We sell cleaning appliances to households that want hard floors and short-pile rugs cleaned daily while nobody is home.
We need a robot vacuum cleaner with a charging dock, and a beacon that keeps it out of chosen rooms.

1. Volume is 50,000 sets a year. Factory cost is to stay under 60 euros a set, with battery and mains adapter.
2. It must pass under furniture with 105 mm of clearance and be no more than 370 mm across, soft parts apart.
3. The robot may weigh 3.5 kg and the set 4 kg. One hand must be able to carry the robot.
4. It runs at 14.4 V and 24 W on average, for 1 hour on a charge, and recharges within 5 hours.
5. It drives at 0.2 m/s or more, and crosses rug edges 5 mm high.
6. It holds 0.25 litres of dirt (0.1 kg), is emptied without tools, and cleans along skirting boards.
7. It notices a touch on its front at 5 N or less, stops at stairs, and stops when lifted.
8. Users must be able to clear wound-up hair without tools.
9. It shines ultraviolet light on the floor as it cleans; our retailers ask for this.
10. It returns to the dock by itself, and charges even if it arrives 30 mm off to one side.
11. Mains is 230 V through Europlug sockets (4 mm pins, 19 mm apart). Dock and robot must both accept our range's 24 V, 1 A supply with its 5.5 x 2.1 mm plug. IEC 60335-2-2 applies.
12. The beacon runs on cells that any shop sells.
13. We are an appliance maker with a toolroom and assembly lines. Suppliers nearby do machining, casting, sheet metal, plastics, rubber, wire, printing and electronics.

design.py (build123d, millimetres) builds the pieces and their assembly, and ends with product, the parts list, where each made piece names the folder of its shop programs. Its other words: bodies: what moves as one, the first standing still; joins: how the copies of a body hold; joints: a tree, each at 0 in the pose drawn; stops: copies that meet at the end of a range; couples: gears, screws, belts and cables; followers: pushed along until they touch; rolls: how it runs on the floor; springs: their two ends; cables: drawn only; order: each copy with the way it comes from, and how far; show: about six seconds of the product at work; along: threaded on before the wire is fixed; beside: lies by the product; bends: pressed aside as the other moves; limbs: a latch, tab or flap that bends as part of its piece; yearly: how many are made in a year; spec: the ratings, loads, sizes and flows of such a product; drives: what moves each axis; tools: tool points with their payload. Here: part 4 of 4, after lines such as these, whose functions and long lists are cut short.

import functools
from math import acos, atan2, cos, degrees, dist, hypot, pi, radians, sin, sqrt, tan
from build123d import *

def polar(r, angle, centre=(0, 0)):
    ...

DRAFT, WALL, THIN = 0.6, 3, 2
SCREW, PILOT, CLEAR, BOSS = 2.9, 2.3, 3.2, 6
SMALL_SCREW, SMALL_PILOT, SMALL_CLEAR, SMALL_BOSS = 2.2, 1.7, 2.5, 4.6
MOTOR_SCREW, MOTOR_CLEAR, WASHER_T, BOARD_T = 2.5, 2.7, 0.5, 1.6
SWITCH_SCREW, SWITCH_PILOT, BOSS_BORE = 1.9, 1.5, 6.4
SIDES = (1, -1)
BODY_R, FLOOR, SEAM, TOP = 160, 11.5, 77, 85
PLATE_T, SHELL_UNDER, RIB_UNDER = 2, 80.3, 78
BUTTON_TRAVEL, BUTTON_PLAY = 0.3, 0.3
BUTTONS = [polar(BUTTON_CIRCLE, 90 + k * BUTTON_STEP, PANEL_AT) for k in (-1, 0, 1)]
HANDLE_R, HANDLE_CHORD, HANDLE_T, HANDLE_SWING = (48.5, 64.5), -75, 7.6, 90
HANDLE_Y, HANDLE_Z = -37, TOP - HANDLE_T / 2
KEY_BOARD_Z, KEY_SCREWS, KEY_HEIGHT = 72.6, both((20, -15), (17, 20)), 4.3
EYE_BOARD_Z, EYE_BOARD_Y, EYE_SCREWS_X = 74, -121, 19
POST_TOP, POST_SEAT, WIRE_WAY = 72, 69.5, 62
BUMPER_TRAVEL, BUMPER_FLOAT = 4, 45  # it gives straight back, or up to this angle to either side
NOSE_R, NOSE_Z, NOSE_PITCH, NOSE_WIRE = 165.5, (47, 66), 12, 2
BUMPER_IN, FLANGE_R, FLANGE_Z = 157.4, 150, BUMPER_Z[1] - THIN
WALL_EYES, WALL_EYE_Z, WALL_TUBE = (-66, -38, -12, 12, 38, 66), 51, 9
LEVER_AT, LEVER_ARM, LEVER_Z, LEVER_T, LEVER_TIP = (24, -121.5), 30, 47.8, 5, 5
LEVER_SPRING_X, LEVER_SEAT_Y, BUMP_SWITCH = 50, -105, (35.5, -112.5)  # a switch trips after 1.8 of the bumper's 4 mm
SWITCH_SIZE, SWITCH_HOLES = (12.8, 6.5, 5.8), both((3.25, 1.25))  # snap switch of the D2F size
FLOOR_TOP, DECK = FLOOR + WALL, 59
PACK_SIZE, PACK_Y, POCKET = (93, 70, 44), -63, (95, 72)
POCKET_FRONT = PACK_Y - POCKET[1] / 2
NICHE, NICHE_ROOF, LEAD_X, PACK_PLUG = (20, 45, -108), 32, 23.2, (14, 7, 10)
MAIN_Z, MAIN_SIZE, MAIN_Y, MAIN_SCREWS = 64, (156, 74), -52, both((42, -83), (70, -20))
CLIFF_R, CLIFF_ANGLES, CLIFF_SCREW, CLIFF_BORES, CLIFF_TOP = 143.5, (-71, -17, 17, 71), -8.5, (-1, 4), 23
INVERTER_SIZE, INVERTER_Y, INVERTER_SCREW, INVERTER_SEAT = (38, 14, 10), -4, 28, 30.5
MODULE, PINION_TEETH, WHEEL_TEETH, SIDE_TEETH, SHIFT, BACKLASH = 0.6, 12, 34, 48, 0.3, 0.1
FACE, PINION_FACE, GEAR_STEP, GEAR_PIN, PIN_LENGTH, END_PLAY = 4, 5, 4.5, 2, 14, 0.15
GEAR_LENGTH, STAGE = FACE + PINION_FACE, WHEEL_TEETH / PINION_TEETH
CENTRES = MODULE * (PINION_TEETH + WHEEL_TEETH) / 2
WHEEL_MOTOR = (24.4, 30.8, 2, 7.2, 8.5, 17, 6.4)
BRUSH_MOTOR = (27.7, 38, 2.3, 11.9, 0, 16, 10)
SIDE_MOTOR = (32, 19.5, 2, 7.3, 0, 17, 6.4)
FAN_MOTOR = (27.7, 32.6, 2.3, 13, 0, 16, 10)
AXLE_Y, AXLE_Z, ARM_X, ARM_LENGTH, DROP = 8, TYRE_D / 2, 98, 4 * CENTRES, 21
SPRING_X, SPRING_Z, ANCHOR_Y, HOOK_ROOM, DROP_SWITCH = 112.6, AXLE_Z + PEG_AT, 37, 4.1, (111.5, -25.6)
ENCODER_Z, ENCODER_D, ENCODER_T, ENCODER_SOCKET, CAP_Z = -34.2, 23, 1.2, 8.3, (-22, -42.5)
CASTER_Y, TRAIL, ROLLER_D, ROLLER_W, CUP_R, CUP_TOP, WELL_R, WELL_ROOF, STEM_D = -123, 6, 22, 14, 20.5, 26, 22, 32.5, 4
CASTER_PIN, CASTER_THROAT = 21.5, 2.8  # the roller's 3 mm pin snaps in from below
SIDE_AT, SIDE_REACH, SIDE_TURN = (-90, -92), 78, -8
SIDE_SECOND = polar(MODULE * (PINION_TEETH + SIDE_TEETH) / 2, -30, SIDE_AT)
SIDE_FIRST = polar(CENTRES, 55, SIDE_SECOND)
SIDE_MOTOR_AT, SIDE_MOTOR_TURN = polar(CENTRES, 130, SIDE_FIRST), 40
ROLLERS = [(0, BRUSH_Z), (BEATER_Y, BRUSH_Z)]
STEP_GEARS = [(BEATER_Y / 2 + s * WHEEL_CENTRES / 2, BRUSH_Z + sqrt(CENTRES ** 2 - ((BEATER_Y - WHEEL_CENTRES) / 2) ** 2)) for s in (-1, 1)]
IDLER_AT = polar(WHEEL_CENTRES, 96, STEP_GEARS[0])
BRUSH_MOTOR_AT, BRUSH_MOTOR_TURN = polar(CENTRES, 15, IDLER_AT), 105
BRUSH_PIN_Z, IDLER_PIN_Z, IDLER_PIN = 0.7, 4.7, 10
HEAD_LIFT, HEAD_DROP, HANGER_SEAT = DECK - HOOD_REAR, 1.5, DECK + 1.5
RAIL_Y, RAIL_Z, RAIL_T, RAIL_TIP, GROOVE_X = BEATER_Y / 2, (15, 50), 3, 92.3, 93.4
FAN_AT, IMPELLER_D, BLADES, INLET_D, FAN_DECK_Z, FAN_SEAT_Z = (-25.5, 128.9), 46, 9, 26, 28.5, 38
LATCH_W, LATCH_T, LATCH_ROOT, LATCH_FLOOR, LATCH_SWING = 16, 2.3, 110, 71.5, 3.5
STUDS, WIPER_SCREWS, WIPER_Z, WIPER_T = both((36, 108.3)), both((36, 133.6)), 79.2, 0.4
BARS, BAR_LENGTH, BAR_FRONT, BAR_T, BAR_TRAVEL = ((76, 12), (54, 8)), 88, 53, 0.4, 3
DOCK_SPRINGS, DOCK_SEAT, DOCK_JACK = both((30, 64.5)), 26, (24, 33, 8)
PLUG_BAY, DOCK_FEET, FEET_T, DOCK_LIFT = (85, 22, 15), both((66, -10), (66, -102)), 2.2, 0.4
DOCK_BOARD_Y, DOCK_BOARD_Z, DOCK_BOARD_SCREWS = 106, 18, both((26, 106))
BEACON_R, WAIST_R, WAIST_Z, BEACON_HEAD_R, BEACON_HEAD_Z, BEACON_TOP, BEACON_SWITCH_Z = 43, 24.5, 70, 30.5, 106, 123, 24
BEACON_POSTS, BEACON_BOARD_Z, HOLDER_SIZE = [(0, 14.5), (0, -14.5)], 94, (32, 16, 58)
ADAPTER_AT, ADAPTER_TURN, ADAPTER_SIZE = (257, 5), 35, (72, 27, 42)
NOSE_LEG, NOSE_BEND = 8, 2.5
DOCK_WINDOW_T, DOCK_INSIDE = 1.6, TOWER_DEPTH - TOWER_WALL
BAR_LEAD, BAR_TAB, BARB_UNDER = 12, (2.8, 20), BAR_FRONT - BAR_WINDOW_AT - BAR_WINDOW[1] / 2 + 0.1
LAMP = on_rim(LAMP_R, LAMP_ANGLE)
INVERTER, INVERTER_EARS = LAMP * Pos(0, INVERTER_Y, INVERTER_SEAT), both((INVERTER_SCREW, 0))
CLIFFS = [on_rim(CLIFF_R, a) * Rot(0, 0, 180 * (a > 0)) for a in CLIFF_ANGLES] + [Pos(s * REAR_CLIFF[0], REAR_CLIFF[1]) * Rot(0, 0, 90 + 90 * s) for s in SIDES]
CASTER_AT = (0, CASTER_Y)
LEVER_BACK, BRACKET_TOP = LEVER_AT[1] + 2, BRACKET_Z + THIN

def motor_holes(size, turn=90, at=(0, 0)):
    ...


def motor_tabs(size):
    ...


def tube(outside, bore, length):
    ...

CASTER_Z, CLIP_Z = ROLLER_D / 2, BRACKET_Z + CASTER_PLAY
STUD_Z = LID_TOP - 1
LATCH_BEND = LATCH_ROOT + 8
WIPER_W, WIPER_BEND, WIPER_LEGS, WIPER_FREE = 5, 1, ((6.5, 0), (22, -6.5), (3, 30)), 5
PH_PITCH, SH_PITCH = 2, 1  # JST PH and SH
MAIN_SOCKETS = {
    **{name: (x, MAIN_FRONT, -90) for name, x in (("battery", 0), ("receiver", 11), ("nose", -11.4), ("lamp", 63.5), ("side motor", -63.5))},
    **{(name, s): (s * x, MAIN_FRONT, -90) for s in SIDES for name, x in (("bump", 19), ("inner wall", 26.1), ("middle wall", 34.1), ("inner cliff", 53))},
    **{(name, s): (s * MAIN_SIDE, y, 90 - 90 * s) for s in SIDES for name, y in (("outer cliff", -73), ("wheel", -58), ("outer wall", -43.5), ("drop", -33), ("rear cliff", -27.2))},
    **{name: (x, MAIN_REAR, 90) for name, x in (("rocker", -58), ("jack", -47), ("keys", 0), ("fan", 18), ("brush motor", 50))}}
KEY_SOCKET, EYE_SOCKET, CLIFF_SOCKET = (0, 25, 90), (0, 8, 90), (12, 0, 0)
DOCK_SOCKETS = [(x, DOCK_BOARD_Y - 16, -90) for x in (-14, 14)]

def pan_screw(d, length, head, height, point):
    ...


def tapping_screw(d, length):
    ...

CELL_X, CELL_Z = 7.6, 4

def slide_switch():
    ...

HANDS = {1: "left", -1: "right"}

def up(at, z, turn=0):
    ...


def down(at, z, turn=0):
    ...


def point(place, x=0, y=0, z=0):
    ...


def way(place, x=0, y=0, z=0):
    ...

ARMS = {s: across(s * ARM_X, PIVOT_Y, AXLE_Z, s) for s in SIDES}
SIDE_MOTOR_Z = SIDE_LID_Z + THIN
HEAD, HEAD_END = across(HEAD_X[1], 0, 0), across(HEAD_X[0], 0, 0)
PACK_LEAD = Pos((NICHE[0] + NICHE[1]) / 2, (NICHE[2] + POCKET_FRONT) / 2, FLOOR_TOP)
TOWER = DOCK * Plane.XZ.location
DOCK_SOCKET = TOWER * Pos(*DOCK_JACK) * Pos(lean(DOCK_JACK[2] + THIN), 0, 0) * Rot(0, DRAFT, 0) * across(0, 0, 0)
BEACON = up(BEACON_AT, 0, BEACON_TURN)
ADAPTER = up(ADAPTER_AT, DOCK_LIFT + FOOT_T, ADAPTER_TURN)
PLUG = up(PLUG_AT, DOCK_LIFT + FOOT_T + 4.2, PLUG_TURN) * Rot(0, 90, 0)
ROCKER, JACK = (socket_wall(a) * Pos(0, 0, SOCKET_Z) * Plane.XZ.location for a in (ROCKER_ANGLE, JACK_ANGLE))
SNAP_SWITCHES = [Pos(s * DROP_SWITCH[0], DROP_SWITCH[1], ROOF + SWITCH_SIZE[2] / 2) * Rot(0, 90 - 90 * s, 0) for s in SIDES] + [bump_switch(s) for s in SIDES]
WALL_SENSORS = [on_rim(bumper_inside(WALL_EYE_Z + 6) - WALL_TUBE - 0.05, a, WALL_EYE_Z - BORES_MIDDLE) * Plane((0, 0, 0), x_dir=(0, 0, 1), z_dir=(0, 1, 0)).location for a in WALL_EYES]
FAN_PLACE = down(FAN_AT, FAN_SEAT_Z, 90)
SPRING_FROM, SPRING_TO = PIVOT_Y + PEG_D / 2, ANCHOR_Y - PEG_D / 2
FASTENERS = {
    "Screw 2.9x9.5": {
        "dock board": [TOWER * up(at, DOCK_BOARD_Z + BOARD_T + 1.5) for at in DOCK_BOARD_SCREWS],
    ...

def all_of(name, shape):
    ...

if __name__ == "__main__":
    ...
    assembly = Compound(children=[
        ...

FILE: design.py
        BEACON * Plane.XZ.location * Pos(0, BEACON_SWITCH_Z, BEACON_R - 7.5) * slide_switch(),  # Beacon switch-1

        *all_of("Screw 2.9x9.5", tapping_screw(SCREW, 9.5)),  # Screw 2.9x9.5
        *all_of("Screw 2.9x13", tapping_screw(SCREW, 13)),  # Screw 2.9x13
        *all_of("Screw 2.2x4.5", tapping_screw(SMALL_SCREW, 4.5)),  # Screw 2.2x4.5
        *all_of("Screw 2.2x6.5", tapping_screw(SMALL_SCREW, 6.5)),  # Screw 2.2x6.5
        *all_of("Screw 2.2x9.5", tapping_screw(SMALL_SCREW, 9.5)),  # Screw 2.2x9.5
        *all_of("Screw 1.9x13", tapping_screw(SWITCH_SCREW, 13)),  # Screw 1.9x13
        *all_of("Screw M2.5x5", pan_screw(MOTOR_SCREW, 5, 5, 2.1, (0.3, 0.3))),  # Screw M2.5x5
        *all_of("Washer", tube(7, 2.4, WASHER_T)),  # Washer
        *all_of("Wide washer", tube(10, 2.4, WASHER_T)),  # Wide washer
    ])


# ---------------------------------------------------------------- product

def of(name, *numbers):
    return [f"{name}-{n}" for n in numbers or (1,)]


def first(*names):
    return [f"{name}-1" for name in names]


def fixing(*groups):
    """The copies of the screws or washers that hold these things."""
    names = []
    for name, table in FASTENERS.items():
        labels = [group for group, places in table.items() for _ in places]
        names += [f"{name}-{n}" for n, group in enumerate(labels, 1) if group in groups]
    return names


def made(material, finish, *names, **more):
    return {name: {"folder": name.lower().replace(" ", "_"), "material": material, "finish": finish, **more} for name in names}


def bought(name, material, finish, grams, **more):
    return {"bought": name, "material": material, "finish": finish, "grams": grams, **more}


def motor(place, name, size, grams):
    threads = [{"male": False, "d": MOTOR_SCREW, "pitch": 0.45, "from": [*at, 0], "to": [*at, -4]} for at in motor_holes(size)]
    return {f"{place} motor": bought(name, "steel", "zinc steel", round(grams * 0.65), threads=threads), f"{place} rotor": bought(name, "steel", "steel", round(grams * 0.35))}


def put(copies, way_in=None, travel=60, **more):
    return {"put": [copies] if isinstance(copies, str) else copies, **({"from": list(way_in), "travel": travel} if way_in else {}), **more}


def group(name, *steps):
    return {"group": name, "steps": list(steps)}


def hinge(name, on, at, axis, **more):
    return {"name": name, "type": "hinge", "on": on, "moves": name, "at": list(at), "axis": list(axis), **more}


def slide(name, on, at, axis, travel, back=0, **more):
    return {"name": name, "type": "slide", "on": on, "moves": name, "at": list(at), "axis": list(axis), "range": [-back, travel], **more}


def geared(follows, drive, ratio, *between):
    return {"follows": follows, "drive": drive, "ratio": ratio, "between": list(between)}


ABOVE, BELOW, LEFT, RIGHT, AHEAD, BEHIND = (0, 0, 1), (0, 0, -1), (1, 0, 0), (-1, 0, 0), (0, -1, 0), (0, 1, 0)
WHITE, GREY, PALE, BLACK, SMOKE, NATURAL = "#eef1f5 plastic", "#9a9d9c plastic", "#bcc1ba plastic", "#141416 plastic", "#160d14 plastic", "#f1eee4 plastic"
ACETAL, SNAP_SWITCH, KEY_SWITCH = "acetal (POM)", "snap switch 12.8 x 6.5 x 5.8 with leaf, 30 V 1 A", "tactile switch 6 x 6 x 4.3, 12 V 50 mA"
DOCK_FRONT, DOCK_REAR, RUN = way(TOWER, z=1), way(TOWER, z=-1), 160
WALLS = range(1, len(WALL_EYES) + 1)


def wheel_module(side):
    """Bodies, joints, gearing, joins and order of one wheel module."""
    n, hand, arm = 1 + (side < 0), HANDS[side], ARMS[side]
    out, inward = (side, 0, 0), (-side, 0, 0)
    one = lambda *names: [f"{name}-{n}" for name in names]
    case, cover = first(f"{hand.title()} gear case", f"{hand.title()} wheel cover")
    lid, can, shaft, small, axle, big, wheel, tyre, pcb, magnet, cap, spring = one(
        "Gear lid", "Wheel motor", "Wheel rotor", "Pinion", "Axle", "Axle gear", "Wheel", "Tyre", "Encoder board", "Encoder magnet", "Encoder cap", "Wheel spring")
    gears, pins, bushes = of("Stepped gear", *range(3 * n - 2, 3 * n + 1)), of("Arm pin", *range(3 * n - 2, 3 * n + 1)), of("Axle bush", 2 * n - 1, 2 * n)
    shafts = [f"{hand} rotor", *[f"{hand} gear {k}" for k in (1, 2, 3)], f"{hand} wheel"]
    toothed = [small, *gears, big]
    return {
        "bodies": {f"{hand} arm": [case, lid, can, pcb, cap, *pins, *bushes, *fixing(f"{hand} motor", f"{hand} gear lid", f"{hand} peg", f"{hand} peg washer")],
                   shafts[0]: [shaft, small, magnet], **{name: [gear] for name, gear in zip(shafts[1:], gears)}, shafts[4]: [axle, big, wheel, tyre, *fixing(f"{hand} wheel")]},
        "joints": [hinge(f"{hand} arm", "frame", point(arm), RIGHT, range=[0, DROP], lifted=True),
                   *[hinge(name, f"{hand} arm", point(arm, k * CENTRES, 0, 10), LEFT) for k, name in enumerate(shafts)]],
        "stops": [{"joint": f"{hand} arm", "at": at, "between": [case, cover]} for at in (0, DROP)],
        "couples": [geared(shafts[k], shafts[k + 1], -STAGE, toothed[k], toothed[k + 1]) for k in (3, 2, 1, 0)],
        "joins": [[small, shaft, "press"], [magnet, shaft, "press"], [pcb, can, "solder"], [cap, can, "press"], [big, axle, "press"], [tyre, wheel, "press"],
                  [bushes[0], case, "press"], [bushes[1], lid, "press"], *[[pin, case, "press"] for pin in pins]],
        "springs": [{"copy": spring, "from": [f"{hand} arm", [side * SPRING_X, SPRING_FROM, SPRING_Z]], "to": ["frame", [side * SPRING_X, SPRING_TO, SPRING_Z]]}],
        "bends": [[f"Switch leaf-{n}", case]],
        "drives": [{"joint": shafts[4], "by": [can, shaft], "rated": 0.15, "peak": 0.3, "speed": 432, "brake": False}],
        "order": [group(f"{hand} axle", put(axle), put(big, out, 30)),
                  group(f"{hand} lid", put(lid), put(bushes[1], inward, 15)),
                  group(f"{hand} rim", put(wheel), put(tyre, out, 20)),
                  group(f"{hand} cover", put(cover), put(one("Snap switch", "Switch leaf"), ABOVE, 15), put(fixing(f"{hand} drop switch"), ABOVE, 20)),
                  group(f"{hand} module", put(case), put([*pins, bushes[0]], out, 25), put([can, shaft], inward, 15), put(fixing(f"{hand} motor"), out, 25), put(small, out, 25),
                        put(pcb, inward, 15), put(magnet, inward, 15), put(cap, inward, 20), *[put(gear, out, 25) for gear in gears],
                        put(f"@{hand} axle", out, 25), put(f"@{hand} lid", out, 25), put(fixing(f"{hand} gear lid"), out, 25), put(f"@{hand} rim", out, 20), put(fixing(f"{hand} wheel"), out, 15),
                        put(spring, inward, 15), put(fixing(f"{hand} peg washer"), inward, 15), put(fixing(f"{hand} peg"), inward, 15)),
                  # The spring is drawn back over its post while the well is still open
                  put(f"@{hand} module", ABOVE, 90), put(fixing(f"{hand} anchor washer"), ABOVE, 25), put(fixing(f"{hand} anchor"), ABOVE, 30), put(f"@{hand} cover", ABOVE, 60)]}


MODULES = [wheel_module(side) for side in SIDES]


def wheels(key):
    return [item for module in MODULES for item in module[key]]


def cable(d, colour, *points, body="frame"):
    """A smooth run through points on its body, or (other body, point)."""
    bodies = [p[0] if isinstance(p[0], str) else body for p in points]
    at = [Vector(*(p[1] if isinstance(p[0], str) else p)) for p in points]
    chords = [(b - a).normalized() for a, b in zip(at, at[1:])]
    ways = [chords[0], *[(a + b).normalized() for a, b in zip(chords, chords[1:])], chords[-1]]
    return {"d": d, "finish": f"{colour} rubber", "through": [[body, [round(v, 2) for v in p], [round(v, 3) for v in w]] for body, p, w in zip(bodies, at, ways)]}


def ribbon(cores, *points, pitch, row, twist, d=0.9):
    """Cores side by side, each from one way of a main board's plug to the same way of the far plug; the red one is way 1.
    pitch: that of the first plug. row: the direction in which the far plug's ways count up. twist: the two points between which the ribbon turns to suit."""
    middle = cable(d, "grey", *points)["through"]
    across, rows = Vector(0, 0, 1).cross(Vector(middle[0][2])), []
    for body, at, along in middle:
        along = Vector(along)
        across = (across - along * across.dot(along)).normalized()
        rows.append((body, Vector(at), across, along.cross(across)))
    turn, steps = atan2(rows[-1][3].dot(Vector(row)), across.dot(Vector(row))), []
    for n, (body, at, side, normal) in enumerate(rows):
        angle = turn * min(1, max(0, (n - twist[0]) / (twist[1] - twist[0])))
        apart = pitch if n < 2 else (pitch + d) / 2 if n == 2 else d
        steps.append((body, at, (side * cos(angle) + normal * sin(angle)) * apart))
    return [cable(d, "grey" if k else "red", *[(body, tuple(at + step * (k - (cores - 1) / 2))) for body, at, step in steps]) for k in range(cores)]


def out_of(place, mouth, z, aside=0, run=4):
    """The straight start of a lead in its plug."""
    x, y, facing = mouth
    return [point(place, *polar(r, facing, polar(aside, facing + 90, (x, y))), z) for r in (-1, run)]


def plugged(name, aside=0, run=4, height=2.4):
    return out_of(Pos(0, 0, MAIN_Z), MAIN_SOCKETS[name], BOARD_T + height, aside, run)


def pair(name, route, red, black, d=1.2, apart=(0, 0, 1.4), pitch=2, height=2.4):
    """Two wires from a socket of the main board that run side by side and part for their terminals."""
    beside = [tuple(Vector(p) + Vector(apart)) for p in route]
    return [cable(d, "red", *plugged(name, -pitch / 2, height=height), *route, *red), cable(d, "black", *plugged(name, pitch / 2, height=height), *beside, *black)]


def on(body, *points):
    return [(body, p) for p in points]


def handed(side, *points):
    return [(side * x, y, z) for x, y, z in points]


def approach(place, at, along, run=4):
    """The straight end of a lead on its terminal."""
    return [point(place, *(Vector(at) + Vector(along) * run)), point(place, *at)]


def tabs(place, size, along):
    return [approach(place, (*at, -size[1] - 2.5), along) for at in motor_tabs(size)]


def side_leads(s):
    """The harness of one side: wheel, drop switch, bump switch, three cliff sensors and three wall sensors."""
    n, arm = s < 0, ARMS[s]
    contacts = lambda switch, along: [approach(switch, (x, SWITCH_SIZE[1] / 2 + 2.4, 0), along) for x in (-5.08, 5.08)]
    fine = {"d": 0.8, "pitch": SH_PITCH, "height": 1.5}
    encoder = on(f"{HANDS[s]} arm", *[point(arm, 0, ENCODER_SOCKET, z) for z in (CAP_Z[1] - 0.5, ENCODER_Z - 2.5)])

    def cliff(name, angle, *route):
        place = CLIFFS[CLIFF_ANGLES.index(s * angle)] * Pos(0, 0, CLIFF_TOP)
        end = out_of(place, CLIFF_SOCKET, ENCODER_T + 1.5, run=3)[::-1]
        return ribbon(4, *plugged((name, s)), *handed(s, *route), *end, pitch=PH_PITCH, row=way(place, y=1), twist=(1, len(route) + 1))

    def wall(name, angle, *route):
        place = WALL_SENSORS[WALL_EYES.index(s * angle)]
        end = on("bumper", *out_of(place, CLIFF_SOCKET, ENCODER_T + 1.5, run=2)[::-1])
        return ribbon(4, *plugged((name, s), height=1.5), *handed(s, *route), *end, pitch=SH_PITCH, row=way(place, y=1), twist=(len(route), len(route) + 2))

    # To the rear sensor: on the left over the wheel's cover, on the right over the deck and under the rocker's leads
    rear = CLIFFS[len(CLIFF_ANGLES) + n] * Pos(0, 0, CLIFF_TOP)
    behind = handed(s, *([(92.5, -21, 75.3), (97, -4, 73.5), (97, 20, 72.5), (97, 40, 72), (96.5, 52, 69), (95.4, 62, 64.5), (95.4, 72, 60), (95.5, 80, 50), (95.5, 82, 37)] if s > 0 else
                         [(92.5, -21, 75.3), (96.5, -5, 74), (92, 14, 69.5), (89.8, 32, 66), (90.3, 44, 63.8), (94.6, 55, 63.3), (95.4, 64, 61.5), (95.4, 72.5, 58.5), (95.5, 80, 49.5), (95.5, 82, 37)]))

    return [*ribbon(6, *plugged(("wheel", s)), *handed(s, (86, -58, 64), (82, -58, 59), (72, -54, 57), (62, -47, 55), (53.8, -47, 50), (53.2, -47, AXLE_Z + s * ENCODER_SOCKET + 3.5)), *encoder,
                    pitch=PH_PITCH, row=way(arm, x=1), twist=(3, 6)),
            *pair(("drop", s), handed(s, (90, -29, 70), (98, -16, 72), (103, -11, 72)), *contacts(SNAP_SWITCHES[n], (0, 1, 0)), **fine),
            *pair(("bump", s), handed(s, (20, -101, 66), (25, -106, 61), (31, -106.8, 57)), *contacts(SNAP_SWITCHES[2 + n], (0, 0, s)), **fine),
            *cliff("inner cliff", CLIFF_ANGLES[2], (52, -106, 62), (40, -120, 57), (21, -131, 53), (19, -139.5, 42), (21.5, -143, 30)),
            *cliff("outer cliff", CLIFF_ANGLES[3], (100, -76, 64), (120, -77, 48), (128, -70, 31)),
            *ribbon(4, *plugged(("rear cliff", s), height=1.5), *behind, *out_of(rear, CLIFF_SOCKET, ENCODER_T + 1.5, run=3)[::-1],
                    pitch=SH_PITCH, row=way(rear, y=1), twist=(len(behind), len(behind) + 2)),
            *wall("inner wall", WALL_EYES[3], (25, -106, 70), (24, -118, 65), (26, -129, 69), (29, -138.5, 68)),
            *wall("middle wall", WALL_EYES[4], (35, -100, 68.5), (44, -107, 70), (60, -107, 69), (76, -105, 66), (86.5, -111, 68)),
            *wall("outer wall", WALL_EYES[5], (89, -46, 70), (97, -54, 73), (112, -57, 74), (124, -57, 72.5), (131, -58.5, 68.5))]


def fan_leads(s, colour):
    """Under the top to a wiper, and in the bin from its stud to the motor. Both are soldered on before they are fitted."""
    (x, y), z = WIPER_SCREWS[0], SHELL_UNDER - 0.9
    tab = tabs(FAN_PLACE, FAN_MOTOR, (0, s, 0))[s > 0]
    in_bin = [(28, 116, 62), (6, 119, 62), (-11.5, 117, 66), (-15.5, 117.5, 71.5)] if s > 0 else [(-42, 114, 63), (-45, 128, 66), (-38, 138, 72)]
    spare = ([(20.5, 3, 66), (18, 14, 66.5), (4, 17, 66.5), (-8, 24, 66.5), (-4, 35, 66.5), (12, 37, 66.5)] if s > 0 else
             [(19, 3, 65), (19, 20, 65), (14, 33, 65), (2, 31, 65), (-4, 19, 65), (-15, 20, 65), (-19, 32, 65.5)])
    under_top = handed(s, (22, 44, 69), (30, 54, 77), (36, 65, z - 0.4), (*polar(105, WIRE_WAY), z), (x + 11, y - 20, z), (x + 7, y - 4, z), (x + WIPER_W / 2, y, WIPER_Z))
    return [cable(1.2, colour, *plugged("fan", -s), *spare, *under_top),
            cable(1.2, colour, *handed(s, (*STUDS[0], STUD_Z - 4.8), (*STUDS[0], STUD_Z - 8)), *in_bin, *tab, body="bin")]


def lamp_lead(s):
    """A high-voltage lead from one end of the inverter round to the holder under it."""
    return cable(1.4, "white", *[point(LAMP, s * x, 1.5, z) for x, z in ((INVERTER_SIZE[0] / 2, 35), (23.5, 35), (27.7, 33.2), (29.5, 29), (27.7, 24.8), (23.5, 23), (22.8, 23))])


def pack_leads(k, colour):
    """From the board down a groove to the in-line plug, and from there into the pack."""
    x, y, (w, d, h) = LEAD_X + 0.5 + 1.5 * k, POCKET_FRONT - 0.3, PACK_PLUG
    ends = [approach(PACK_LEAD, (s * w / 2, 0, h / 2 + 3 * k), (s, 0, 0), 1.5) for s in (-1, 1)]
    return [cable(1.3, colour, *plugged("battery", 3 * k, 1.5), (7, -96.5 + 1.5 * k, 64), (17, -97 + 1.5 * k, 63.6), (x, y + 0.8, DECK + 1.5), (x, y, DECK - 3), (x, y, DECK - 8), (x, y, NICHE_ROOF + 3), (x, y, NICHE_ROOF - 1), (21.5, -102 - 1.5 * k, 25), *ends[0]),
            cable(1.3, colour, *ends[1][::-1], (43.5, -103.5 - 1.5 * k, 25), (37, -103 - 1.5 * k, 29), (31 - 2 * k, -101, 29), (30 - 2 * k, PACK_Y - PACK_SIZE[1] / 2, 29))]


def dock_leads(s, colour):
    """From the socket to the board, and on to the tab of one bar."""
    start = lambda k: out_of(TOWER * Pos(0, 0, DOCK_BOARD_Z), DOCK_SOCKETS[k], BOARD_T + 2.4, -s * (2, 1)[k])
    y = BARS[s < 0][0] - BARS[s < 0][1] / 2 + BAR_T / 2
    return [cable(1.2, colour, *start(0), point(TOWER, -s - 12, 60, 20), point(TOWER, -6, 40 - 2 * s, 10), *approach(DOCK_SOCKET, (-2 * s, 0, -12.8), (0, 0, -1), 5)),
            cable(1.2, colour, *start(1), point(TOWER, 13 - 5 * s, y + 8, 12), point(TOWER, BAR_LEAD - 2 * s, y + 1, 14), *on("dock bars", *approach(TOWER, (BAR_LEAD, y, BAR_FRONT - BAR_TAB[1] + 1), (0, 0, -1), 9)))]


# The electrics
# Pack, 14.4 V, 1.7 A running and under 5 A at the start: 5 A plugs, a slow 3.15 A fuse, the rocker switch, then the rail VM.
# Charge: 24 V from nose or socket, each through its own diode, and a 1.5 A resettable fuse; a comparator holds the chopper at 0.75 A by its shunt. A second switch in series ends it, on the thermistor's or the voltage's sign.
# 5 V, 1 A, stepped down from VM or from the charging supply, so that a flat pack charges, with the rocker off too; it shuts down under 11 V. 3.3 V, 0.3 A, from 5 V: controller, encoders, sensors, receiver, keys.
# Wheel motors, limited to 0.33 A (0.3 N m at the wheel): a DRV8870 bridge each; one six-way ribbon with their Hall encoders.
# Brush motor 1.8 A peak, fan 1.6 A, side motor 0.4 A, lamp inverter 0.1 A: an AO3400A each, a pair of wires each; the fan's pair goes by the wipers. A shunt under each motor's switch reports a stall.
# Lamp: 600 V from its inverter, by a 3 kV silicone lead to each end of the tube.
# Drop and bump switches, keys and receiver go to the controller's inputs; each cliff and wall sensor has a four-way ribbon to an analogue one. A dropped wheel stops every drive and puts out the lamp; the rocker cuts them.
# Two-wire leads can't be swapped to do harm: motors, lamp and the dock's bars take JST PH 2, the 24 V inlets PH 3 with the middle way empty, the switches SH 2.
# Red is plus and lies on way 1 of the pack's, the inlets', the bars' and the beacon's plugs. The sockets' centre pins, the upper bar and the upper nose contact are plus.
# The leads of the top are long enough to plug in with the top held 90 mm up. The nose's leads end in push-on sleeves, not drawn
# Dock: 24 V, 1 A, from the adapter through a resettable fuse to the bars; 5 V for its controller. Beacon: 3 V from two cells through its switch.
CABLES = [
    *pack_leads(1, "red"), *pack_leads(0, "white"), *pack_leads(-1, "black"),
    *pair("rocker", [(-56, 6, 66), (-64, 26, 66), (-82, 42, 66), (-98, 52, 66), (-109, 56, 67)], *[approach(ROCKER, (s * 3.5, 0, -16.5), (0, 0, -1)) for s in SIDES], d=1.5, apart=(0, 0, 1.7)),
    *pair("jack", [(-52, 20, 70), (-78, 40, 71), (-93, 52, 71), (-96.8, 62, 71), (-97, 77, 71)], *[approach(JACK, (0, s * 2, -12.8), (0, 0, -1)) for s in (-1, 1)], pitch=4),
    *pair("nose", [(-12, -108, 66), (-9, -128, 60)], *[on("bumper", *approach(Pos(0, NOSE_WIRE / 2 - NOSE_R, z), (0, NOSE_LEG + NOSE_BEND, s * NOSE_PITCH / 2), (0, 1, 0), 8))
                                                       for z, s in ((NOSE_Z[1], -1), (NOSE_Z[0], 1))], pitch=4),
    *pair("brush motor", [(46, -6, 66), (34, -8, 66), (24, -2, 67), (27, 8, 64)],
          *[on("head", *lead) for lead in tabs(HEAD * up(BRUSH_MOTOR_AT, 0, BRUSH_MOTOR_TURN - 90), BRUSH_MOTOR, (0, 0.9, 0))]),
    *pair("side motor", [(-66, -98, 64), (-70, -95, 59)], *tabs(down(SIDE_MOTOR_AT, SIDE_MOTOR_Z, SIDE_MOTOR_TURN + 90), SIDE_MOTOR, (0, 0, -1)), d=1),
    *pair("lamp", [(63, -99, 62), (67, -102, 51)], *[approach(INVERTER, (-14 + 2 * k, 0, INVERTER_SIZE[2] - 1), (0, 0, 1)) for k in (-1, 1)], d=1, apart=(1.8, 0, 0)),
    *[lamp_lead(s) for s in SIDES],
    *fan_leads(1, "red"), *fan_leads(-1, "black"), *side_leads(1), *side_leads(-1),
    *ribbon(6, *plugged("keys"), (-6, 2, 66.5), (-26, 14, 66), (-42, 30, 66), (-38, 47, 66), (-22, 52, 67), (-6, 47, 69), *out_of(Pos(0, 0, KEY_BOARD_Z), KEY_SOCKET, -1.5, run=9)[::-1],
            pitch=PH_PITCH, row=LEFT, twist=(6, 8)),
    # The receiver's ribbon lies in two spare turns
    *ribbon(3, *plugged("receiver", height=1.5), (11.5, -104, 68.5), *[(12 - 0.8 * k, *polar(9.5, 90 + 45 * k, (-116.5, 58.5))) for k in range(15)], (0.3, -105.5, 67),
            *out_of(Pos(0, EYE_BOARD_Y, EYE_BOARD_Z), EYE_SOCKET, -1.5, run=3)[::-1], pitch=SH_PITCH, row=LEFT, twist=(3, 18)),
    *dock_leads(1, "red"), *dock_leads(-1, "black"),
    *[cable(1, colour, *[point(BEACON, *p) for p in route]) for colour, route in (
        ("red", [(-CELL_X, 26, THIN + HOLDER_SIZE[1]), (-CELL_X, 24, 24), (-12, 12, 42), (-8, -8, 44), (-3, -20, 29), (-2, -28.7, BEACON_SWITCH_Z)]),
        ("red", [(2, -28.7, BEACON_SWITCH_Z), (6, -23, 28), (9, -14, 48), (7, -8.5, 62.5), (1, 0, 68), (1, 1, 76), (1, 6, 84), (1, 6, BEACON_BOARD_Z - 4)]),
        ("black", [(CELL_X, 26, THIN + HOLDER_SIZE[1]), (CELL_X, 24, 24), (20, 8, 26), (18, -8, 34), (2, -6, 38), (-4, 8, 46), (-2, 2, 60), (-1, 0, 69), (-1, 1, 76), (-1, 6, 84), (-1, 6, BEACON_BOARD_Z - 4)]))],
    cable(2.6, "black", *approach(ADAPTER, (-ADAPTER_SIZE[0] / 2 - 12, 0, ADAPTER_SIZE[2] / 2), (-1, 0, 0), 6)[::-1],
          (196, -46, 10), (179, -40, 10), (170, -18, 14), (178, 1, 22), (198, 3, 32), (216, -10, 49), (235, -17, 52), (246, -24, 46), (251, -29, 30), (250, -44, 12), (253, -61, 3), (273, -70, 2),
          (294, -82, 2), (314, -77, 2), (315, -55, 6), (298, -34, 8), (278, -30, 12), (268, -19, 10), (276, -6, 6.4), (286, 1, 6), (296, 8, 6), (310, 21, 6.4), (330, 26, 8), (336, 12, 10), (324, -11, 7),
          (302, -29, 13), (275, -37, 8), (236, -48, 6), (206, -48, 6), (189, -37, 7), (189, -14, 16), (200, -2, 26), (216, -6, 46), (238, -20, 50), (250, -26, 42), (256, -32, 26), (252, -58, 8), (267, -81, 2),
          (285, -93, 2), (316, -92, 2), (341, -65, 3.4), (333, -40, 7), (309, -27, 9), (274, -35, 16), (235, -41, 10), (209, -33, 14), (210, -8, 32), (230, 17, 44), (256, 31, 51), (278, 29, 55),
          (299, 21, 44), (314, 6, 30), (329, -1, 14), *approach(PLUG, (0, 0, 0), (0, 0, -1), 8))]

product = {
    "name": "Floor vacuuming robot with dock and beacon",
    "yearly": 50000,
    "pieces": {
        **made("ABS", GREY, "Chassis", "Battery hatch", "Left gear case", "Right gear case", "Gear lid", "Left wheel cover", "Right wheel cover", "Wheel", "Side drive lid", "Bumper bracket",
               "Hood", "Guard", "Bin", "Bin lid", "Fan cover", "Fan deck"),
        **made("ABS", PALE, "Top shell", "Control panel"),
        **made("ABS", WHITE, "Face plate", "Trim ring", "Button plate", "Dock foot", "Dock front", "Dock back"),
        **made("ABS", BLACK, "Bumper", "Cliff housing", "Wall housing", "Encoder cap", "Bar carrier", "Beam mask", "Beacon base", "Cell door", "Beacon cone", "Beacon head", "Fence hood"),
        **made("ABS", "chrome", "Handle", "Cone mirror"),
        **made("PC", SMOKE, "Button", "Receiver window", "Window band", "Dock window", "Beacon cap"),
        **made("PC", "#6d7478 plastic", "Light pipe"),
        **made(ACETAL, NATURAL, "Stepped gear", "Bumper lever", "Roller journal"),
        **made(ACETAL, BLACK, "Caster cup", "Roller cap", "End plate", "Brush gear case", "Brush gear lid"),
        **made(ACETAL, "#c8202a plastic", "Bin latch"),
        **made("PA6", NATURAL, "Pinion", "Brush pinion", "Idler", "Axle gear", "Socket gear", "Side gear"),
        **made("PA6", BLACK, "Caster roller", "Impeller"),
        **made("rubber NR", "black rubber", "Tyre", "Toothed strip", "Pickup lip", "Flap"),
        **made("TPE", "#e07a1c plastic", "Beater"),
        **made("foam", "black foam", "Gasket"),
        **made("cold-heading steel C10C", "zinc steel", "Axle", "Caster stem"),
        **made("mild steel S235", "zinc steel", "Roller shaft"),
        **made("stainless steel 430", "chrome", "Reflector"),
        **made("brass C260", "nickel", "Nose contact", "Contact stud"),
        **made("brass C260", "nickel", "Upper bar", "Lower bar", flexible=True),
        **made("phosphor bronze", "nickel", "Fan contact", flexible=True),
        **made("spring steel", "steel", "Wheel spring", "Lever spring", "Dock spring"),
        **made("FR4", "green", "Main board", "Key board", "Receiver board", "Cliff board", "Encoder board", "Dock board", "Beacon board"),
        **made("FR4", "green", "Wall board", folder="cliff_board"),
        **motor("Wheel", "DC motor RK-370, 12 V 3 W, 4600 rpm, with tail shaft", WHEEL_MOTOR, 52),
        **motor("Brush", "DC motor RS-385, 14.4 V 9 W, 8000 rpm", BRUSH_MOTOR, 78),
        **motor("Side", "DC motor RF-500, 12 V 1.5 W, 4500 rpm", SIDE_MOTOR, 45),
        **motor("Fan", "DC motor RS-360, 14.4 V 8 W, 12000 rpm", FAN_MOTOR, 58),
        "Battery": bought("NiMH battery pack 14.4 V 2200 mAh, 12 sub-C cells, with thermistor and resettable fuse", "steel", "#3f9a55 plastic", 600),
        "Pack plug": bought("keyed in-line plug and socket, 3 ways, 3.0 pitch, 5 A", "PA6", NATURAL, 1),
        "Encoder magnet": bought("plastic-bonded ferrite encoder disc 12 x 3, 6 poles", "ferrite", "#2a2a2c plastic", 2),
        "Side brush": bought("side brush with snap-on hub, four arms, nylon tufts", "rubber", "#8a857a plastic", 5),
        "Bristle sleeve": bought("tufted nylon brush sleeve 35 x 132", "rubber", "#4f78c8 plastic", 28),
        "Filter": bought("pleated filter 100 x 46 x 10", "felt", "white felt", 12),
        "Lamp": bought("cold-cathode UV lamp 1 W, with holders", "glass", "#b9b4e6 plastic", 8),
        "Lamp inverter": bought("potted cold-cathode inverter 1 W, 11 to 18 V in, with leads", "PBT-GF30", BLACK, 9),
        "Snap switch": bought(SNAP_SWITCH, "PBT-GF30", BLACK, 0.6),
        "Switch leaf": bought(SNAP_SWITCH, "stainless spring steel 301", "steel", 0.1, flexible=True),
        "Key switch": bought(KEY_SWITCH, "PA6", BLACK, 0.2),
        "Key plunger": bought(KEY_SWITCH, "PA6", BLACK, 0.05),
        "Rocker switch": {"bought": "SWITCH rocker"},
        "Rubber foot": {"bought": f"FOOT 8x{FEET_T}"},
        "Jack": {"bought": "JACK 5.5x2.1"},
        "Jack nut": bought("panel nut M8x1", "brass", "nickel", 0.6, threads=[{"male": False, "d": 8, "pitch": 1, "from": [0, 0, 0], "to": [0, 0, 2]}]),
        "Adapter": bought("wall adapter 230 V to 24 V 1 A, double insulated", "PC", "#1d1f22 plastic", 120),
        "Barrel plug": bought("barrel plug 5.5 x 2.1", "PVC", BLACK, 5),
        "Cell holder": bought("cell holder 2 x AA with leads", "ABS", BLACK, 8),
        "Cell": {"bought": "CELL AA"},
        "Beacon switch": bought("slide switch SS-12, 30 V 0.3 A", "PA6", "#2c2d30 plastic", 0.5),
        "Axle bush": bought("sintered bronze bush 5 x 8 x 6", "sintered bronze", "bronze", 1.3),
        "Roller bush": bought("sintered bronze bush 4 x 7 x 4", "sintered bronze", "bronze", 0.7),
        **{name: {"bought": f"ISO2338 2x{PIN_LENGTH}"} for name in ("Arm pin", "Side pin", "Brush pin")}, "Idler pin": {"bought": f"ISO2338 2x{IDLER_PIN}"},
        "Handle pin": {"bought": "ISO2338 3x24"}, "Caster pin": bought(f"axle pin 3 x {CASTER_PIN}", "steel", "zinc steel", 1.2),
        "Clip": {"bought": "DIN6799 3.2"}, "Washer": bought("plain washer 2.4 x 7 x 0.5", "steel", "zinc steel", 0.13), "Wide washer": bought("plain washer 2.4 x 10 x 0.5", "steel", "zinc steel", 0.3),
        "Screw M2.5x5": {"bought": "ISO7045 M2.5x5"},  # set with thread locker
        **{name: {"bought": name.replace("Screw", "TAPPING")} for name in FASTENERS if name.startswith(("Screw 1", "Screw 2"))}},
    "bodies": {
        "frame": ["Chassis-1"],
        **MODULES[0]["bodies"], **MODULES[1]["bodies"],
        "caster": [*first("Caster cup", "Caster stem", "Caster pin"), "Clip-1"], "caster roller": ["Caster roller-1"],
        "side brush": first("Side gear", "Side brush"), "side gear 2": ["Stepped gear-8"], "side gear 1": ["Stepped gear-7"], "side rotor": ["Side rotor-1", "Pinion-3"],
        "head": [*first("Hood", "Brush gear case", "Brush gear lid", "End plate", "Brush motor", "Idler pin", "Guard", "Pickup lip"), *of("Roller cap", 1, 2), *of("Roller bush", 1, 2), *of("Brush pin", 1, 2),
                 *fixing("brush motor", "brush lid", "brush case", "end plate", "hangers", "hanger washers")],
        "bristle roller": first("Socket gear", "Roller shaft", "Roller journal", "Bristle sleeve"), "beater": ["Socket gear-2", "Roller shaft-2", "Roller journal-2", "Beater-1"],
        "front brush gear": ["Stepped gear-9"], "rear brush gear": ["Stepped gear-10"], "idler": ["Idler-1"], "brush rotor": first("Brush rotor", "Brush pinion"),
        "bin": [*first("Bin", "Bin lid", "Fan cover", "Bin latch", "Fan deck", "Fan motor", "Filter", "Gasket", "Flap"), *of("Contact stud", 1, 2), *fixing("fan motor", "fan deck", "fan cover", "latch")],
        "fan": first("Fan rotor", "Impeller"),
        "bumper": ["Bumper-1", *of("Window band", 1, 2), *of("Toothed strip", 1, 2, 3, 4), *of("Nose contact", 1, 2), *of("Wall housing", *WALLS), *of("Wall board", *WALLS), *fixing(*[f"wall {n}" for n in WALLS])],
        "left lever": ["Bumper lever-1"], "right lever": ["Bumper lever-2"],
        "handle": ["Handle-1", *of("Handle pin", 1, 2)],
        **{f"button {n}": [f"Button-{n}", f"Key plunger-{n}"] for n in (1, 2, 3)},
        "dock bars": first("Bar carrier", "Upper bar", "Lower bar")},
    "joins": [
        *wheels("joins"),
        *[[plate, "Top shell-1", "glue"] for plate in first("Face plate", "Trim ring", "Receiver window")], ["Button plate-1", "Control panel-1", "glue"], ["Light pipe-1", "Control panel-1", "glue"],
        *[[key, "Key board-1", "solder"] for key in of("Key switch", 1, 2, 3)], *[[pin, "Handle-1", "press"] for pin in of("Handle pin", 1, 2)],
        *[[copy, "Bumper-1", "glue"] for copy in [*of("Window band", 1, 2), *of("Toothed strip", 1, 2, 3, 4), *of("Wall housing", *WALLS)]],
        *[[copy, "Bumper-1", "glue"] for copy in of("Nose contact", 1, 2)],
        ["Caster stem-1", "Caster cup-1", "press"], ["Caster pin-1", "Caster cup-1", "snap"], ["Clip-1", "Caster stem-1", "snap"], ["Side brush-1", "Side gear-1", "snap"],
        ["Pinion-3", "Side rotor-1", "press"], *[[pin, "Chassis-1", "press"] for pin in of("Side pin", 1, 2)],
        ["Brush pinion-1", "Brush rotor-1", "press"], *[[pin, "Brush gear case-1", "press"] for pin in [*of("Brush pin", 1, 2), "Idler pin-1"]], *[[f"Roller bush-{n}", f"Roller cap-{n}", "press"] for n in (1, 2)],
        ["Bristle sleeve-1", "Roller shaft-1", "press"], ["Beater-1", "Roller shaft-2", "overmould"], ["Pickup lip-1", "Hood-1", "glue"], ["Guard-1", "Hood-1", "snap"],
        ["Impeller-1", "Fan rotor-1", "press"], ["Bin lid-1", "Bin-1", "snap"], *[[copy, "Bin-1", "glue"] for copy in first("Gasket", "Flap", "Fan deck")], *[[stud, "Fan cover-1", "press"] for stud in of("Contact stud", 1, 2)],
        ["Rocker switch-1", "Chassis-1", "snap"],
        *[[foot, "Dock foot-1", "glue"] for foot in of("Rubber foot", 1, 2, 3, 4)], ["Dock window-1", "Dock front-1", "glue"], ["Upper bar-1", "Bar carrier-1", "snap"], ["Lower bar-1", "Bar carrier-1", "snap"],
        ["Beacon cap-1", "Beacon head-1", "glue"], ["Beacon switch-1", "Beacon cone-1", "glue"], ["Cell holder-1", "Beacon base-1", "glue"], ["Cell door-1", "Beacon base-1", "snap"],
        ["Cone mirror-1", "Receiver window-1", "glue"], ["Cone mirror-2", "Beacon cap-1", "glue"],
        *[[copy, "Cell holder-1", "snap"] for copy in of("Cell", 1, 2)],
        ["Adapter-1", "Dock foot-1", "rests"], ["Barrel plug-1", "Dock foot-1", "rests"]],
    "joints": [
        *wheels("joints"),
        hinge("caster", "frame", (*CASTER_AT, WELL_ROOF), ABOVE), hinge("caster roller", "caster", (0, CASTER_Y + TRAIL, CASTER_Z), LEFT),
        *[hinge(name, "frame", (*at, 22), ABOVE) for name, at in (("side brush", SIDE_AT), ("side gear 2", SIDE_SECOND), ("side gear 1", SIDE_FIRST), ("side rotor", SIDE_MOTOR_AT))],
        # The head stands on its rollers; either end may also rise alone, within the play of its rails
        slide("head", "frame", (0, RAIL_Y, sum(RAIL_Z) / 2), ABOVE, HEAD_LIFT, HEAD_DROP, holds_by="load", lifted=True),
        *[hinge(name, "head", point(HEAD, *at, 6), LEFT) for name, at in (("bristle roller", ROLLERS[0]), ("beater", ROLLERS[1]), ("front brush gear", STEP_GEARS[0]),
                                                                          ("rear brush gear", STEP_GEARS[1]), ("idler", IDLER_AT), ("brush rotor", BRUSH_MOTOR_AT))],
        slide("bin", "frame", (0, 100, FLOOR_TOP), BEHIND, 105, comes_out=True, after={"latch": LATCH_SWING}), hinge("fan", "bin", (*FAN_AT, FAN_SEAT_Z), ABOVE),
        slide("bumper", "frame", (0, -BODY_R, FLANGE_Z), BEHIND, BUMPER_TRAVEL),
        *[hinge(f"{HANDS[s]} lever", "frame", (s * LEVER_AT[0], LEVER_AT[1], LEVER_Z), (0, 0, s), range=[0, 13]) for s in SIDES],
        hinge("handle", "frame", (0, HANDLE_Y, HANDLE_Z), RIGHT, range=[0, HANDLE_SWING], holds_by="hand"),
        # A button only stands on its switch's plunger, which does not follow it up through its free play
        *[slide(f"button {n}", "frame", (*at, TOP), BELOW, BUTTON_TRAVEL, BUTTON_PLAY, holds_by=[f"Key plunger-{n}", f"Key switch-{n}"]) for n, at in enumerate(BUTTONS, 1)],
        slide("dock bars", "frame", point(TOWER, 0, DOCK_SPRINGS[0][1], DOCK_INSIDE), DOCK_REAR, BAR_TRAVEL)],

    "limbs": [{"name": "latch", "of": "Bin latch-1", "box": [[-LATCH_W, LATCH_BEND, LATCH_FLOOR], [LATCH_W, BODY_R + 5, TOP]], "at": [0, LATCH_BEND, LATCH_FLOOR + LATCH_T], "axis": list(RIGHT), "range": [0, LATCH_SWING]}],
    "stops": [
        *wheels("stops"),
        *[{"joint": "bumper", "at": at, "between": ["Bumper-1", "Chassis-1"]} for at in (0, BUMPER_TRAVEL)],
        *[{"joint": "handle", "at": at, "between": ["Handle-1", "Control panel-1"]} for at in (0, HANDLE_SWING)],
        {"joint": "head", "at": -HEAD_DROP, "between": [fixing("hanger washers")[0], "Chassis-1"]}, {"joint": "head", "at": HEAD_LIFT, "between": ["Hood-1", "Chassis-1"]},
        {"joint": "bin", "at": 0, "between": ["Bin-1", "Chassis-1"]},
        *[stop for n in (1, 2, 3) for stop in ({"joint": f"button {n}", "at": -BUTTON_PLAY, "between": [f"Button-{n}", "Control panel-1"]},
                                               {"joint": f"button {n}", "at": BUTTON_TRAVEL, "between": [f"Key plunger-{n}", f"Key switch-{n}"]})],
        {"joint": "dock bars", "at": 0, "between": ["Bar carrier-1", "Dock front-1"]}, {"joint": "dock bars", "at": BAR_TRAVEL, "between": ["Bar carrier-1", "Dock back-1"]}],
    "couples": [
        *wheels("couples"),
        geared("side gear 2", "side brush", -SIDE_TEETH / PINION_TEETH, "Stepped gear-8", "Side gear-1"), geared("side gear 1", "side gear 2", -STAGE, "Stepped gear-7", "Stepped gear-8"),
        geared("side rotor", "side gear 1", -STAGE, "Pinion-3", "Stepped gear-7"),
        geared("front brush gear", "bristle roller", -STAGE, "Stepped gear-9", "Socket gear-1"), geared("rear brush gear", "front brush gear", -1, "Stepped gear-10", "Stepped gear-9"),
        geared("beater", "rear brush gear", -1 / STAGE, "Socket gear-2", "Stepped gear-10"), geared("idler", "front brush gear", -1, "Idler-1", "Stepped gear-9"),
        geared("brush rotor", "idler", -STAGE, "Brush pinion-1", "Idler-1")],
    "followers": [{"joint": f"{HANDS[s]} lever", "between": [f"Bumper lever-{n}", "Bumper-1"], "toward": -1} for n, s in enumerate(SIDES, 1)],
    "bends": [*wheels("bends"), ["Switch leaf-3", "Bumper lever-1"], ["Switch leaf-4", "Bumper lever-2"],
              *[[f"Fan contact-{n}", other] for n in (1, 2) for other in (f"Contact stud-{n}", "Fan cover-1", "Bin lid-1")]],
    "springs": [
        *wheels("springs"),
        *[{"copy": f"Lever spring-{n}", "from": [f"{HANDS[s]} lever", [s * LEVER_SPRING_X, LEVER_BACK, LEVER_Z]], "to": ["frame", [s * LEVER_SPRING_X, LEVER_SEAT_Y, LEVER_Z]]} for n, s in enumerate(SIDES, 1)],
        *[{"copy": f"Dock spring-{n}", "from": ["frame", point(TOWER, *at, DOCK_SEAT)], "to": ["dock bars", point(TOWER, *at, DOCK_INSIDE - THIN)]} for n, at in enumerate(DOCK_SPRINGS, 1)]],
    "drives": [
        *wheels("drives"),
        {"joint": "bristle roller", "by": first("Brush motor", "Brush rotor"), "rated": 0.05, "peak": 0.15, "speed": 6000, "brake": False},
        {"joint": "side brush", "by": first("Side motor", "Side rotor"), "rated": 0.03, "peak": 0.1, "speed": 840, "brake": False},
        {"joint": "fan", "by": first("Fan motor", "Fan rotor"), "rated": 0.004, "peak": 0.012, "speed": 72000, "brake": False}],
    "tools": [{"on": "Bin-1", "at": [0, 80, 40], "payload_kg": 0.1}],
    "rolls": {"along": list(AHEAD), "wheels": [["left wheel", "Tyre-1"], ["right wheel", "Tyre-2"], ["caster roller", "Caster roller-1"]]},
    "beside": first("Dock foot", "Beacon cone"),
    "cables": CABLES,
    "order": [
        put("Chassis-1"),
        group("caster roller", put("Caster roller-1"), put("Caster pin-1", LEFT, 35)),
        group("caster", put("Caster cup-1"), put("Caster stem-1", BELOW, 45), put("@caster roller", BELOW, 25)),
        put("@caster", BELOW, 40), put("Clip-1", RIGHT, 8),
        put(of("Cliff housing", 1, 2, 3, 4, 5, 6), ABOVE, 70), put(of("Cliff board", 1, 2, 3, 4, 5, 6), ABOVE), put(fixing("cliff"), ABOVE, 70),
        put("Lamp-1", ABOVE, 70), put("Reflector-1", ABOVE), put(fixing("reflector"), ABOVE, 70), put("Lamp inverter-1", ABOVE), put(fixing("inverter"), ABOVE),
        put(of("Side pin", 1, 2), ABOVE, 70), put("Side gear-1", ABOVE, 80), put("Stepped gear-8", ABOVE, 70), put("Stepped gear-7", ABOVE, 70),
        group("side drive", put("Side drive lid-1"), put(first("Side motor", "Side rotor"), ABOVE, 15), put(fixing("side motor"), BELOW, 15), put("Pinion-3", BELOW, 15)),
        put("@side drive", ABOVE), put(fixing("side lid"), ABOVE),
        *wheels("order"), put(fixing("covers"), ABOVE),
        group("brush drive", put("Brush gear case-1"), put([*of("Brush pin", 1, 2), "Idler pin-1"], LEFT, 20), put(first("Brush motor", "Brush rotor"), RIGHT, 20), put(fixing("brush motor"), LEFT, 20),
              put(of("Socket gear", 1, 2), LEFT, 20), put("Stepped gear-9", LEFT, 20), put("Stepped gear-10", LEFT, 20), put("Idler-1", LEFT, 20), put("Brush pinion-1", LEFT, 20),
              put("Brush gear lid-1", LEFT, 10), put(fixing("brush lid"), LEFT, 15)),
        group("bristle roller", put("Roller shaft-1"), put("Bristle sleeve-1", LEFT, 150), put("Roller journal-1", RIGHT, 15)),
        group("beater", put("Roller shaft-2"), put("Beater-1", in_place="poured"), put("Roller journal-2", RIGHT, 15)),
        *[group(f"cap {n}", put(f"Roller cap-{n}"), put(f"Roller bush-{n}", LEFT, 10)) for n in (1, 2)],
        group("head", put("Hood-1"), put("Pickup lip-1", BEHIND, 10), put("@brush drive", LEFT, 50), put(fixing("brush case"), LEFT, 25),
              put("@bristle roller", path=[[-6, 0, 0], [0, 0, -45]]), put("@beater", path=[[-6, 0, 0], [0, 0, -45]]),
              put("@cap 1", RIGHT, 15), put("@cap 2", RIGHT, 15), put("End plate-1", RIGHT, 15), put(fixing("end plate"), RIGHT, 15), put("Guard-1", BELOW, 30)),
        put("@head", BELOW, 70), put(fixing("hanger washers"), ABOVE, 20), put(fixing("hangers"), ABOVE, 30),
        group("levers", put("Bumper bracket-1"), put(["Snap switch-3", "Switch leaf-3"], ABOVE, 15), put(["Snap switch-4", "Switch leaf-4"], ABOVE, 15), put(fixing("bump switches"), ABOVE, 20),
              put(of("Bumper lever", 1, 2), ABOVE, 15), put(fixing("lever washers"), ABOVE, 10), put(fixing("levers"), ABOVE, 15), put(of("Lever spring", 1, 2), ABOVE, 15)),
        put("@levers", ABOVE, 45), put(fixing("bracket"), ABOVE, 45),
        put("Rocker switch-1", way(ROCKER, z=1), 25), put("Jack-1", way(JACK, z=1), 20), put("Jack nut-1", way(JACK, z=-1), 12),
        put("Main board-1", ABOVE, 20), put(fixing("board washers"), ABOVE, 20), put(fixing("main board"), ABOVE, 25),
        *[group(f"wall {n}", put(f"Wall housing-{n}"), put(f"Wall board-{n}", way(at, z=1), 12), put(fixing(f"wall {n}"), way(at, z=1), 12)) for n, at in zip(WALLS, WALL_SENSORS)],
        group("bumper", put("Bumper-1"), *[put(f"@wall {n}", way(at, z=1), 15) for n, at in zip(WALLS, WALL_SENSORS)], put(of("Window band", 1, 2), AHEAD, 20),
              put(of("Toothed strip", 1, 2, 3, 4), AHEAD, 20), put(of("Nose contact", 1, 2), AHEAD, 15)),
        put("@bumper", path=[[0, 0, 5], [0, -40, 0], [0, 0, 70]]), put(fixing("bumper washers"), ABOVE, 10), put(fixing("bumper"), ABOVE, 15),
        group("keys", put("Key board-1"), *[put([f"Key switch-{n}", f"Key plunger-{n}"], ABOVE, 10) for n in (1, 2, 3)]),
        group("panel", put("Control panel-1"), put("Button plate-1", ABOVE, 10), put([*of("Button", 1, 2, 3), "Light pipe-1"], BELOW, 20), put("@keys", BELOW, 15), put(fixing("key board"), BELOW, 15),
              put("Handle-1", ABOVE, 15), put("Handle pin-1", LEFT, 35), put("Handle pin-2", RIGHT, 35)),
        group("eye", put("Receiver window-1"), put("Cone mirror-1", BELOW, 10)),
        group("top", put("Top shell-1"), put(first("Face plate", "Trim ring"), ABOVE, 10), put("@eye", ABOVE, 10), put("@panel", BELOW, 20), put(fixing("panel"), BELOW, 15),
              put(["Receiver board-1", *of("Fan contact", 1, 2)], BELOW, 15), put(fixing("receiver board", "wipers"), BELOW, 15)),
        put("@top", ABOVE, 25), put(fixing("top"), BELOW, 85),
        put("Side brush-1", BELOW, 15),
        put("Battery-1", BELOW), put("Pack plug-1", BELOW, 25), put("Battery hatch-1", BELOW, 15), put(fixing("hatch"), BELOW, 25),
        group("fan", put("Fan deck-1"), put(first("Fan motor", "Fan rotor"), ABOVE, 20), put(fixing("fan motor"), BELOW, 20), put("Impeller-1", BELOW, 15)),
        group("fan cover", put("Fan cover-1"), put([*of("Contact stud", 1, 2), "Bin latch-1"], ABOVE, 12), put(fixing("latch"), ABOVE, 15)),
        group("bin", put("Bin-1"), put("@fan", ABOVE, 65), put(fixing("fan deck"), ABOVE), put("@fan cover", ABOVE, 15), put(fixing("fan cover"), ABOVE, 15),
              put("Flap-1", path=[[0, 3, 0], [0, 0, 45]]), put("Filter-1", ABOVE, 55), put("Bin lid-1", ABOVE, 15), put("Gasket-1", AHEAD, 10)),
        put("@bin", BEHIND, 110),
        group("bars", put("Bar carrier-1"), put(first("Upper bar", "Lower bar"), DOCK_FRONT, 25)),
        group("dock back", put("Dock back-1"), put("Jack-2", path=[way(DOCK_SOCKET, z=16), [30 * v for v in DOCK_REAR]]), put("Jack nut-2", path=[way(DOCK_SOCKET, z=-14), [40 * v for v in DOCK_FRONT]]),
              put("Dock board-1", DOCK_FRONT, 25), put("Beam mask-1", DOCK_FRONT, 25), put(fixing("dock board"), DOCK_FRONT, 30), put(of("Dock spring", 1, 2), DOCK_FRONT, 20)),
        group("dock", put("Dock front-1"), put("Dock window-1", DOCK_FRONT, 50), put("@bars", DOCK_REAR, 60), put("Dock foot-1", BELOW, 20), put("@dock back", DOCK_REAR, 50), put(fixing("dock"), DOCK_REAR, 45),
              put(of("Rubber foot", 1, 2, 3, 4), BELOW, 10)),
        put("@dock", LEFT, 60), put(first("Adapter", "Barrel plug"), ABOVE, 150),
        group("beacon base", put("Beacon base-1"), put("Cell holder-1", ABOVE, 20)),
        group("beacon cap", put("Beacon cap-1"), put("Cone mirror-2", BELOW, 20)),
        group("beacon", put("Beacon cone-1"), put("Beacon switch-1", way(BEACON, y=-1), 20), put("Beacon head-1", ABOVE, 10), put(fixing("beacon head"), BELOW, 85),
              put("Beacon board-1", ABOVE, 20), put("Fence hood-1", ABOVE, 25), put(fixing("beacon board"), ABOVE, 25), put("@beacon cap", ABOVE, 15),
              put("@beacon base", BELOW, 25), put(fixing("beacon base"), BELOW, 15), put(of("Cell", 1, 2), BELOW, 25), put("Cell door-1", BELOW, 20)),
        put("@beacon", ABOVE, 150)],
    "show": [
        {"move": {"roll": RUN, "bristle roller": 1440, "side brush": 720, "fan": 2880}, "seconds": 2, "steady": True},
        {"move": {"bumper": BUMPER_TRAVEL, "head": HEAD_LIFT}, "seconds": 0.3},
        {"move": {"bumper": 0, "head": 0, "roll": 0, "caster": 180, "bristle roller": 2880, "side brush": 1440, "fan": 5760}, "seconds": 2, "steady": True},
        {"move": {"handle": HANDLE_SWING, "latch": LATCH_SWING}, "seconds": 0.8},
        {"move": {"bin": 90}, "seconds": 1}],
    # The robot's 3000 g, and an estimated 550 g for dock, beacon and adapter
    "spec": {"grams": 3550, "volts": 14.4, "watts": 24, "run_hours": 1},
}
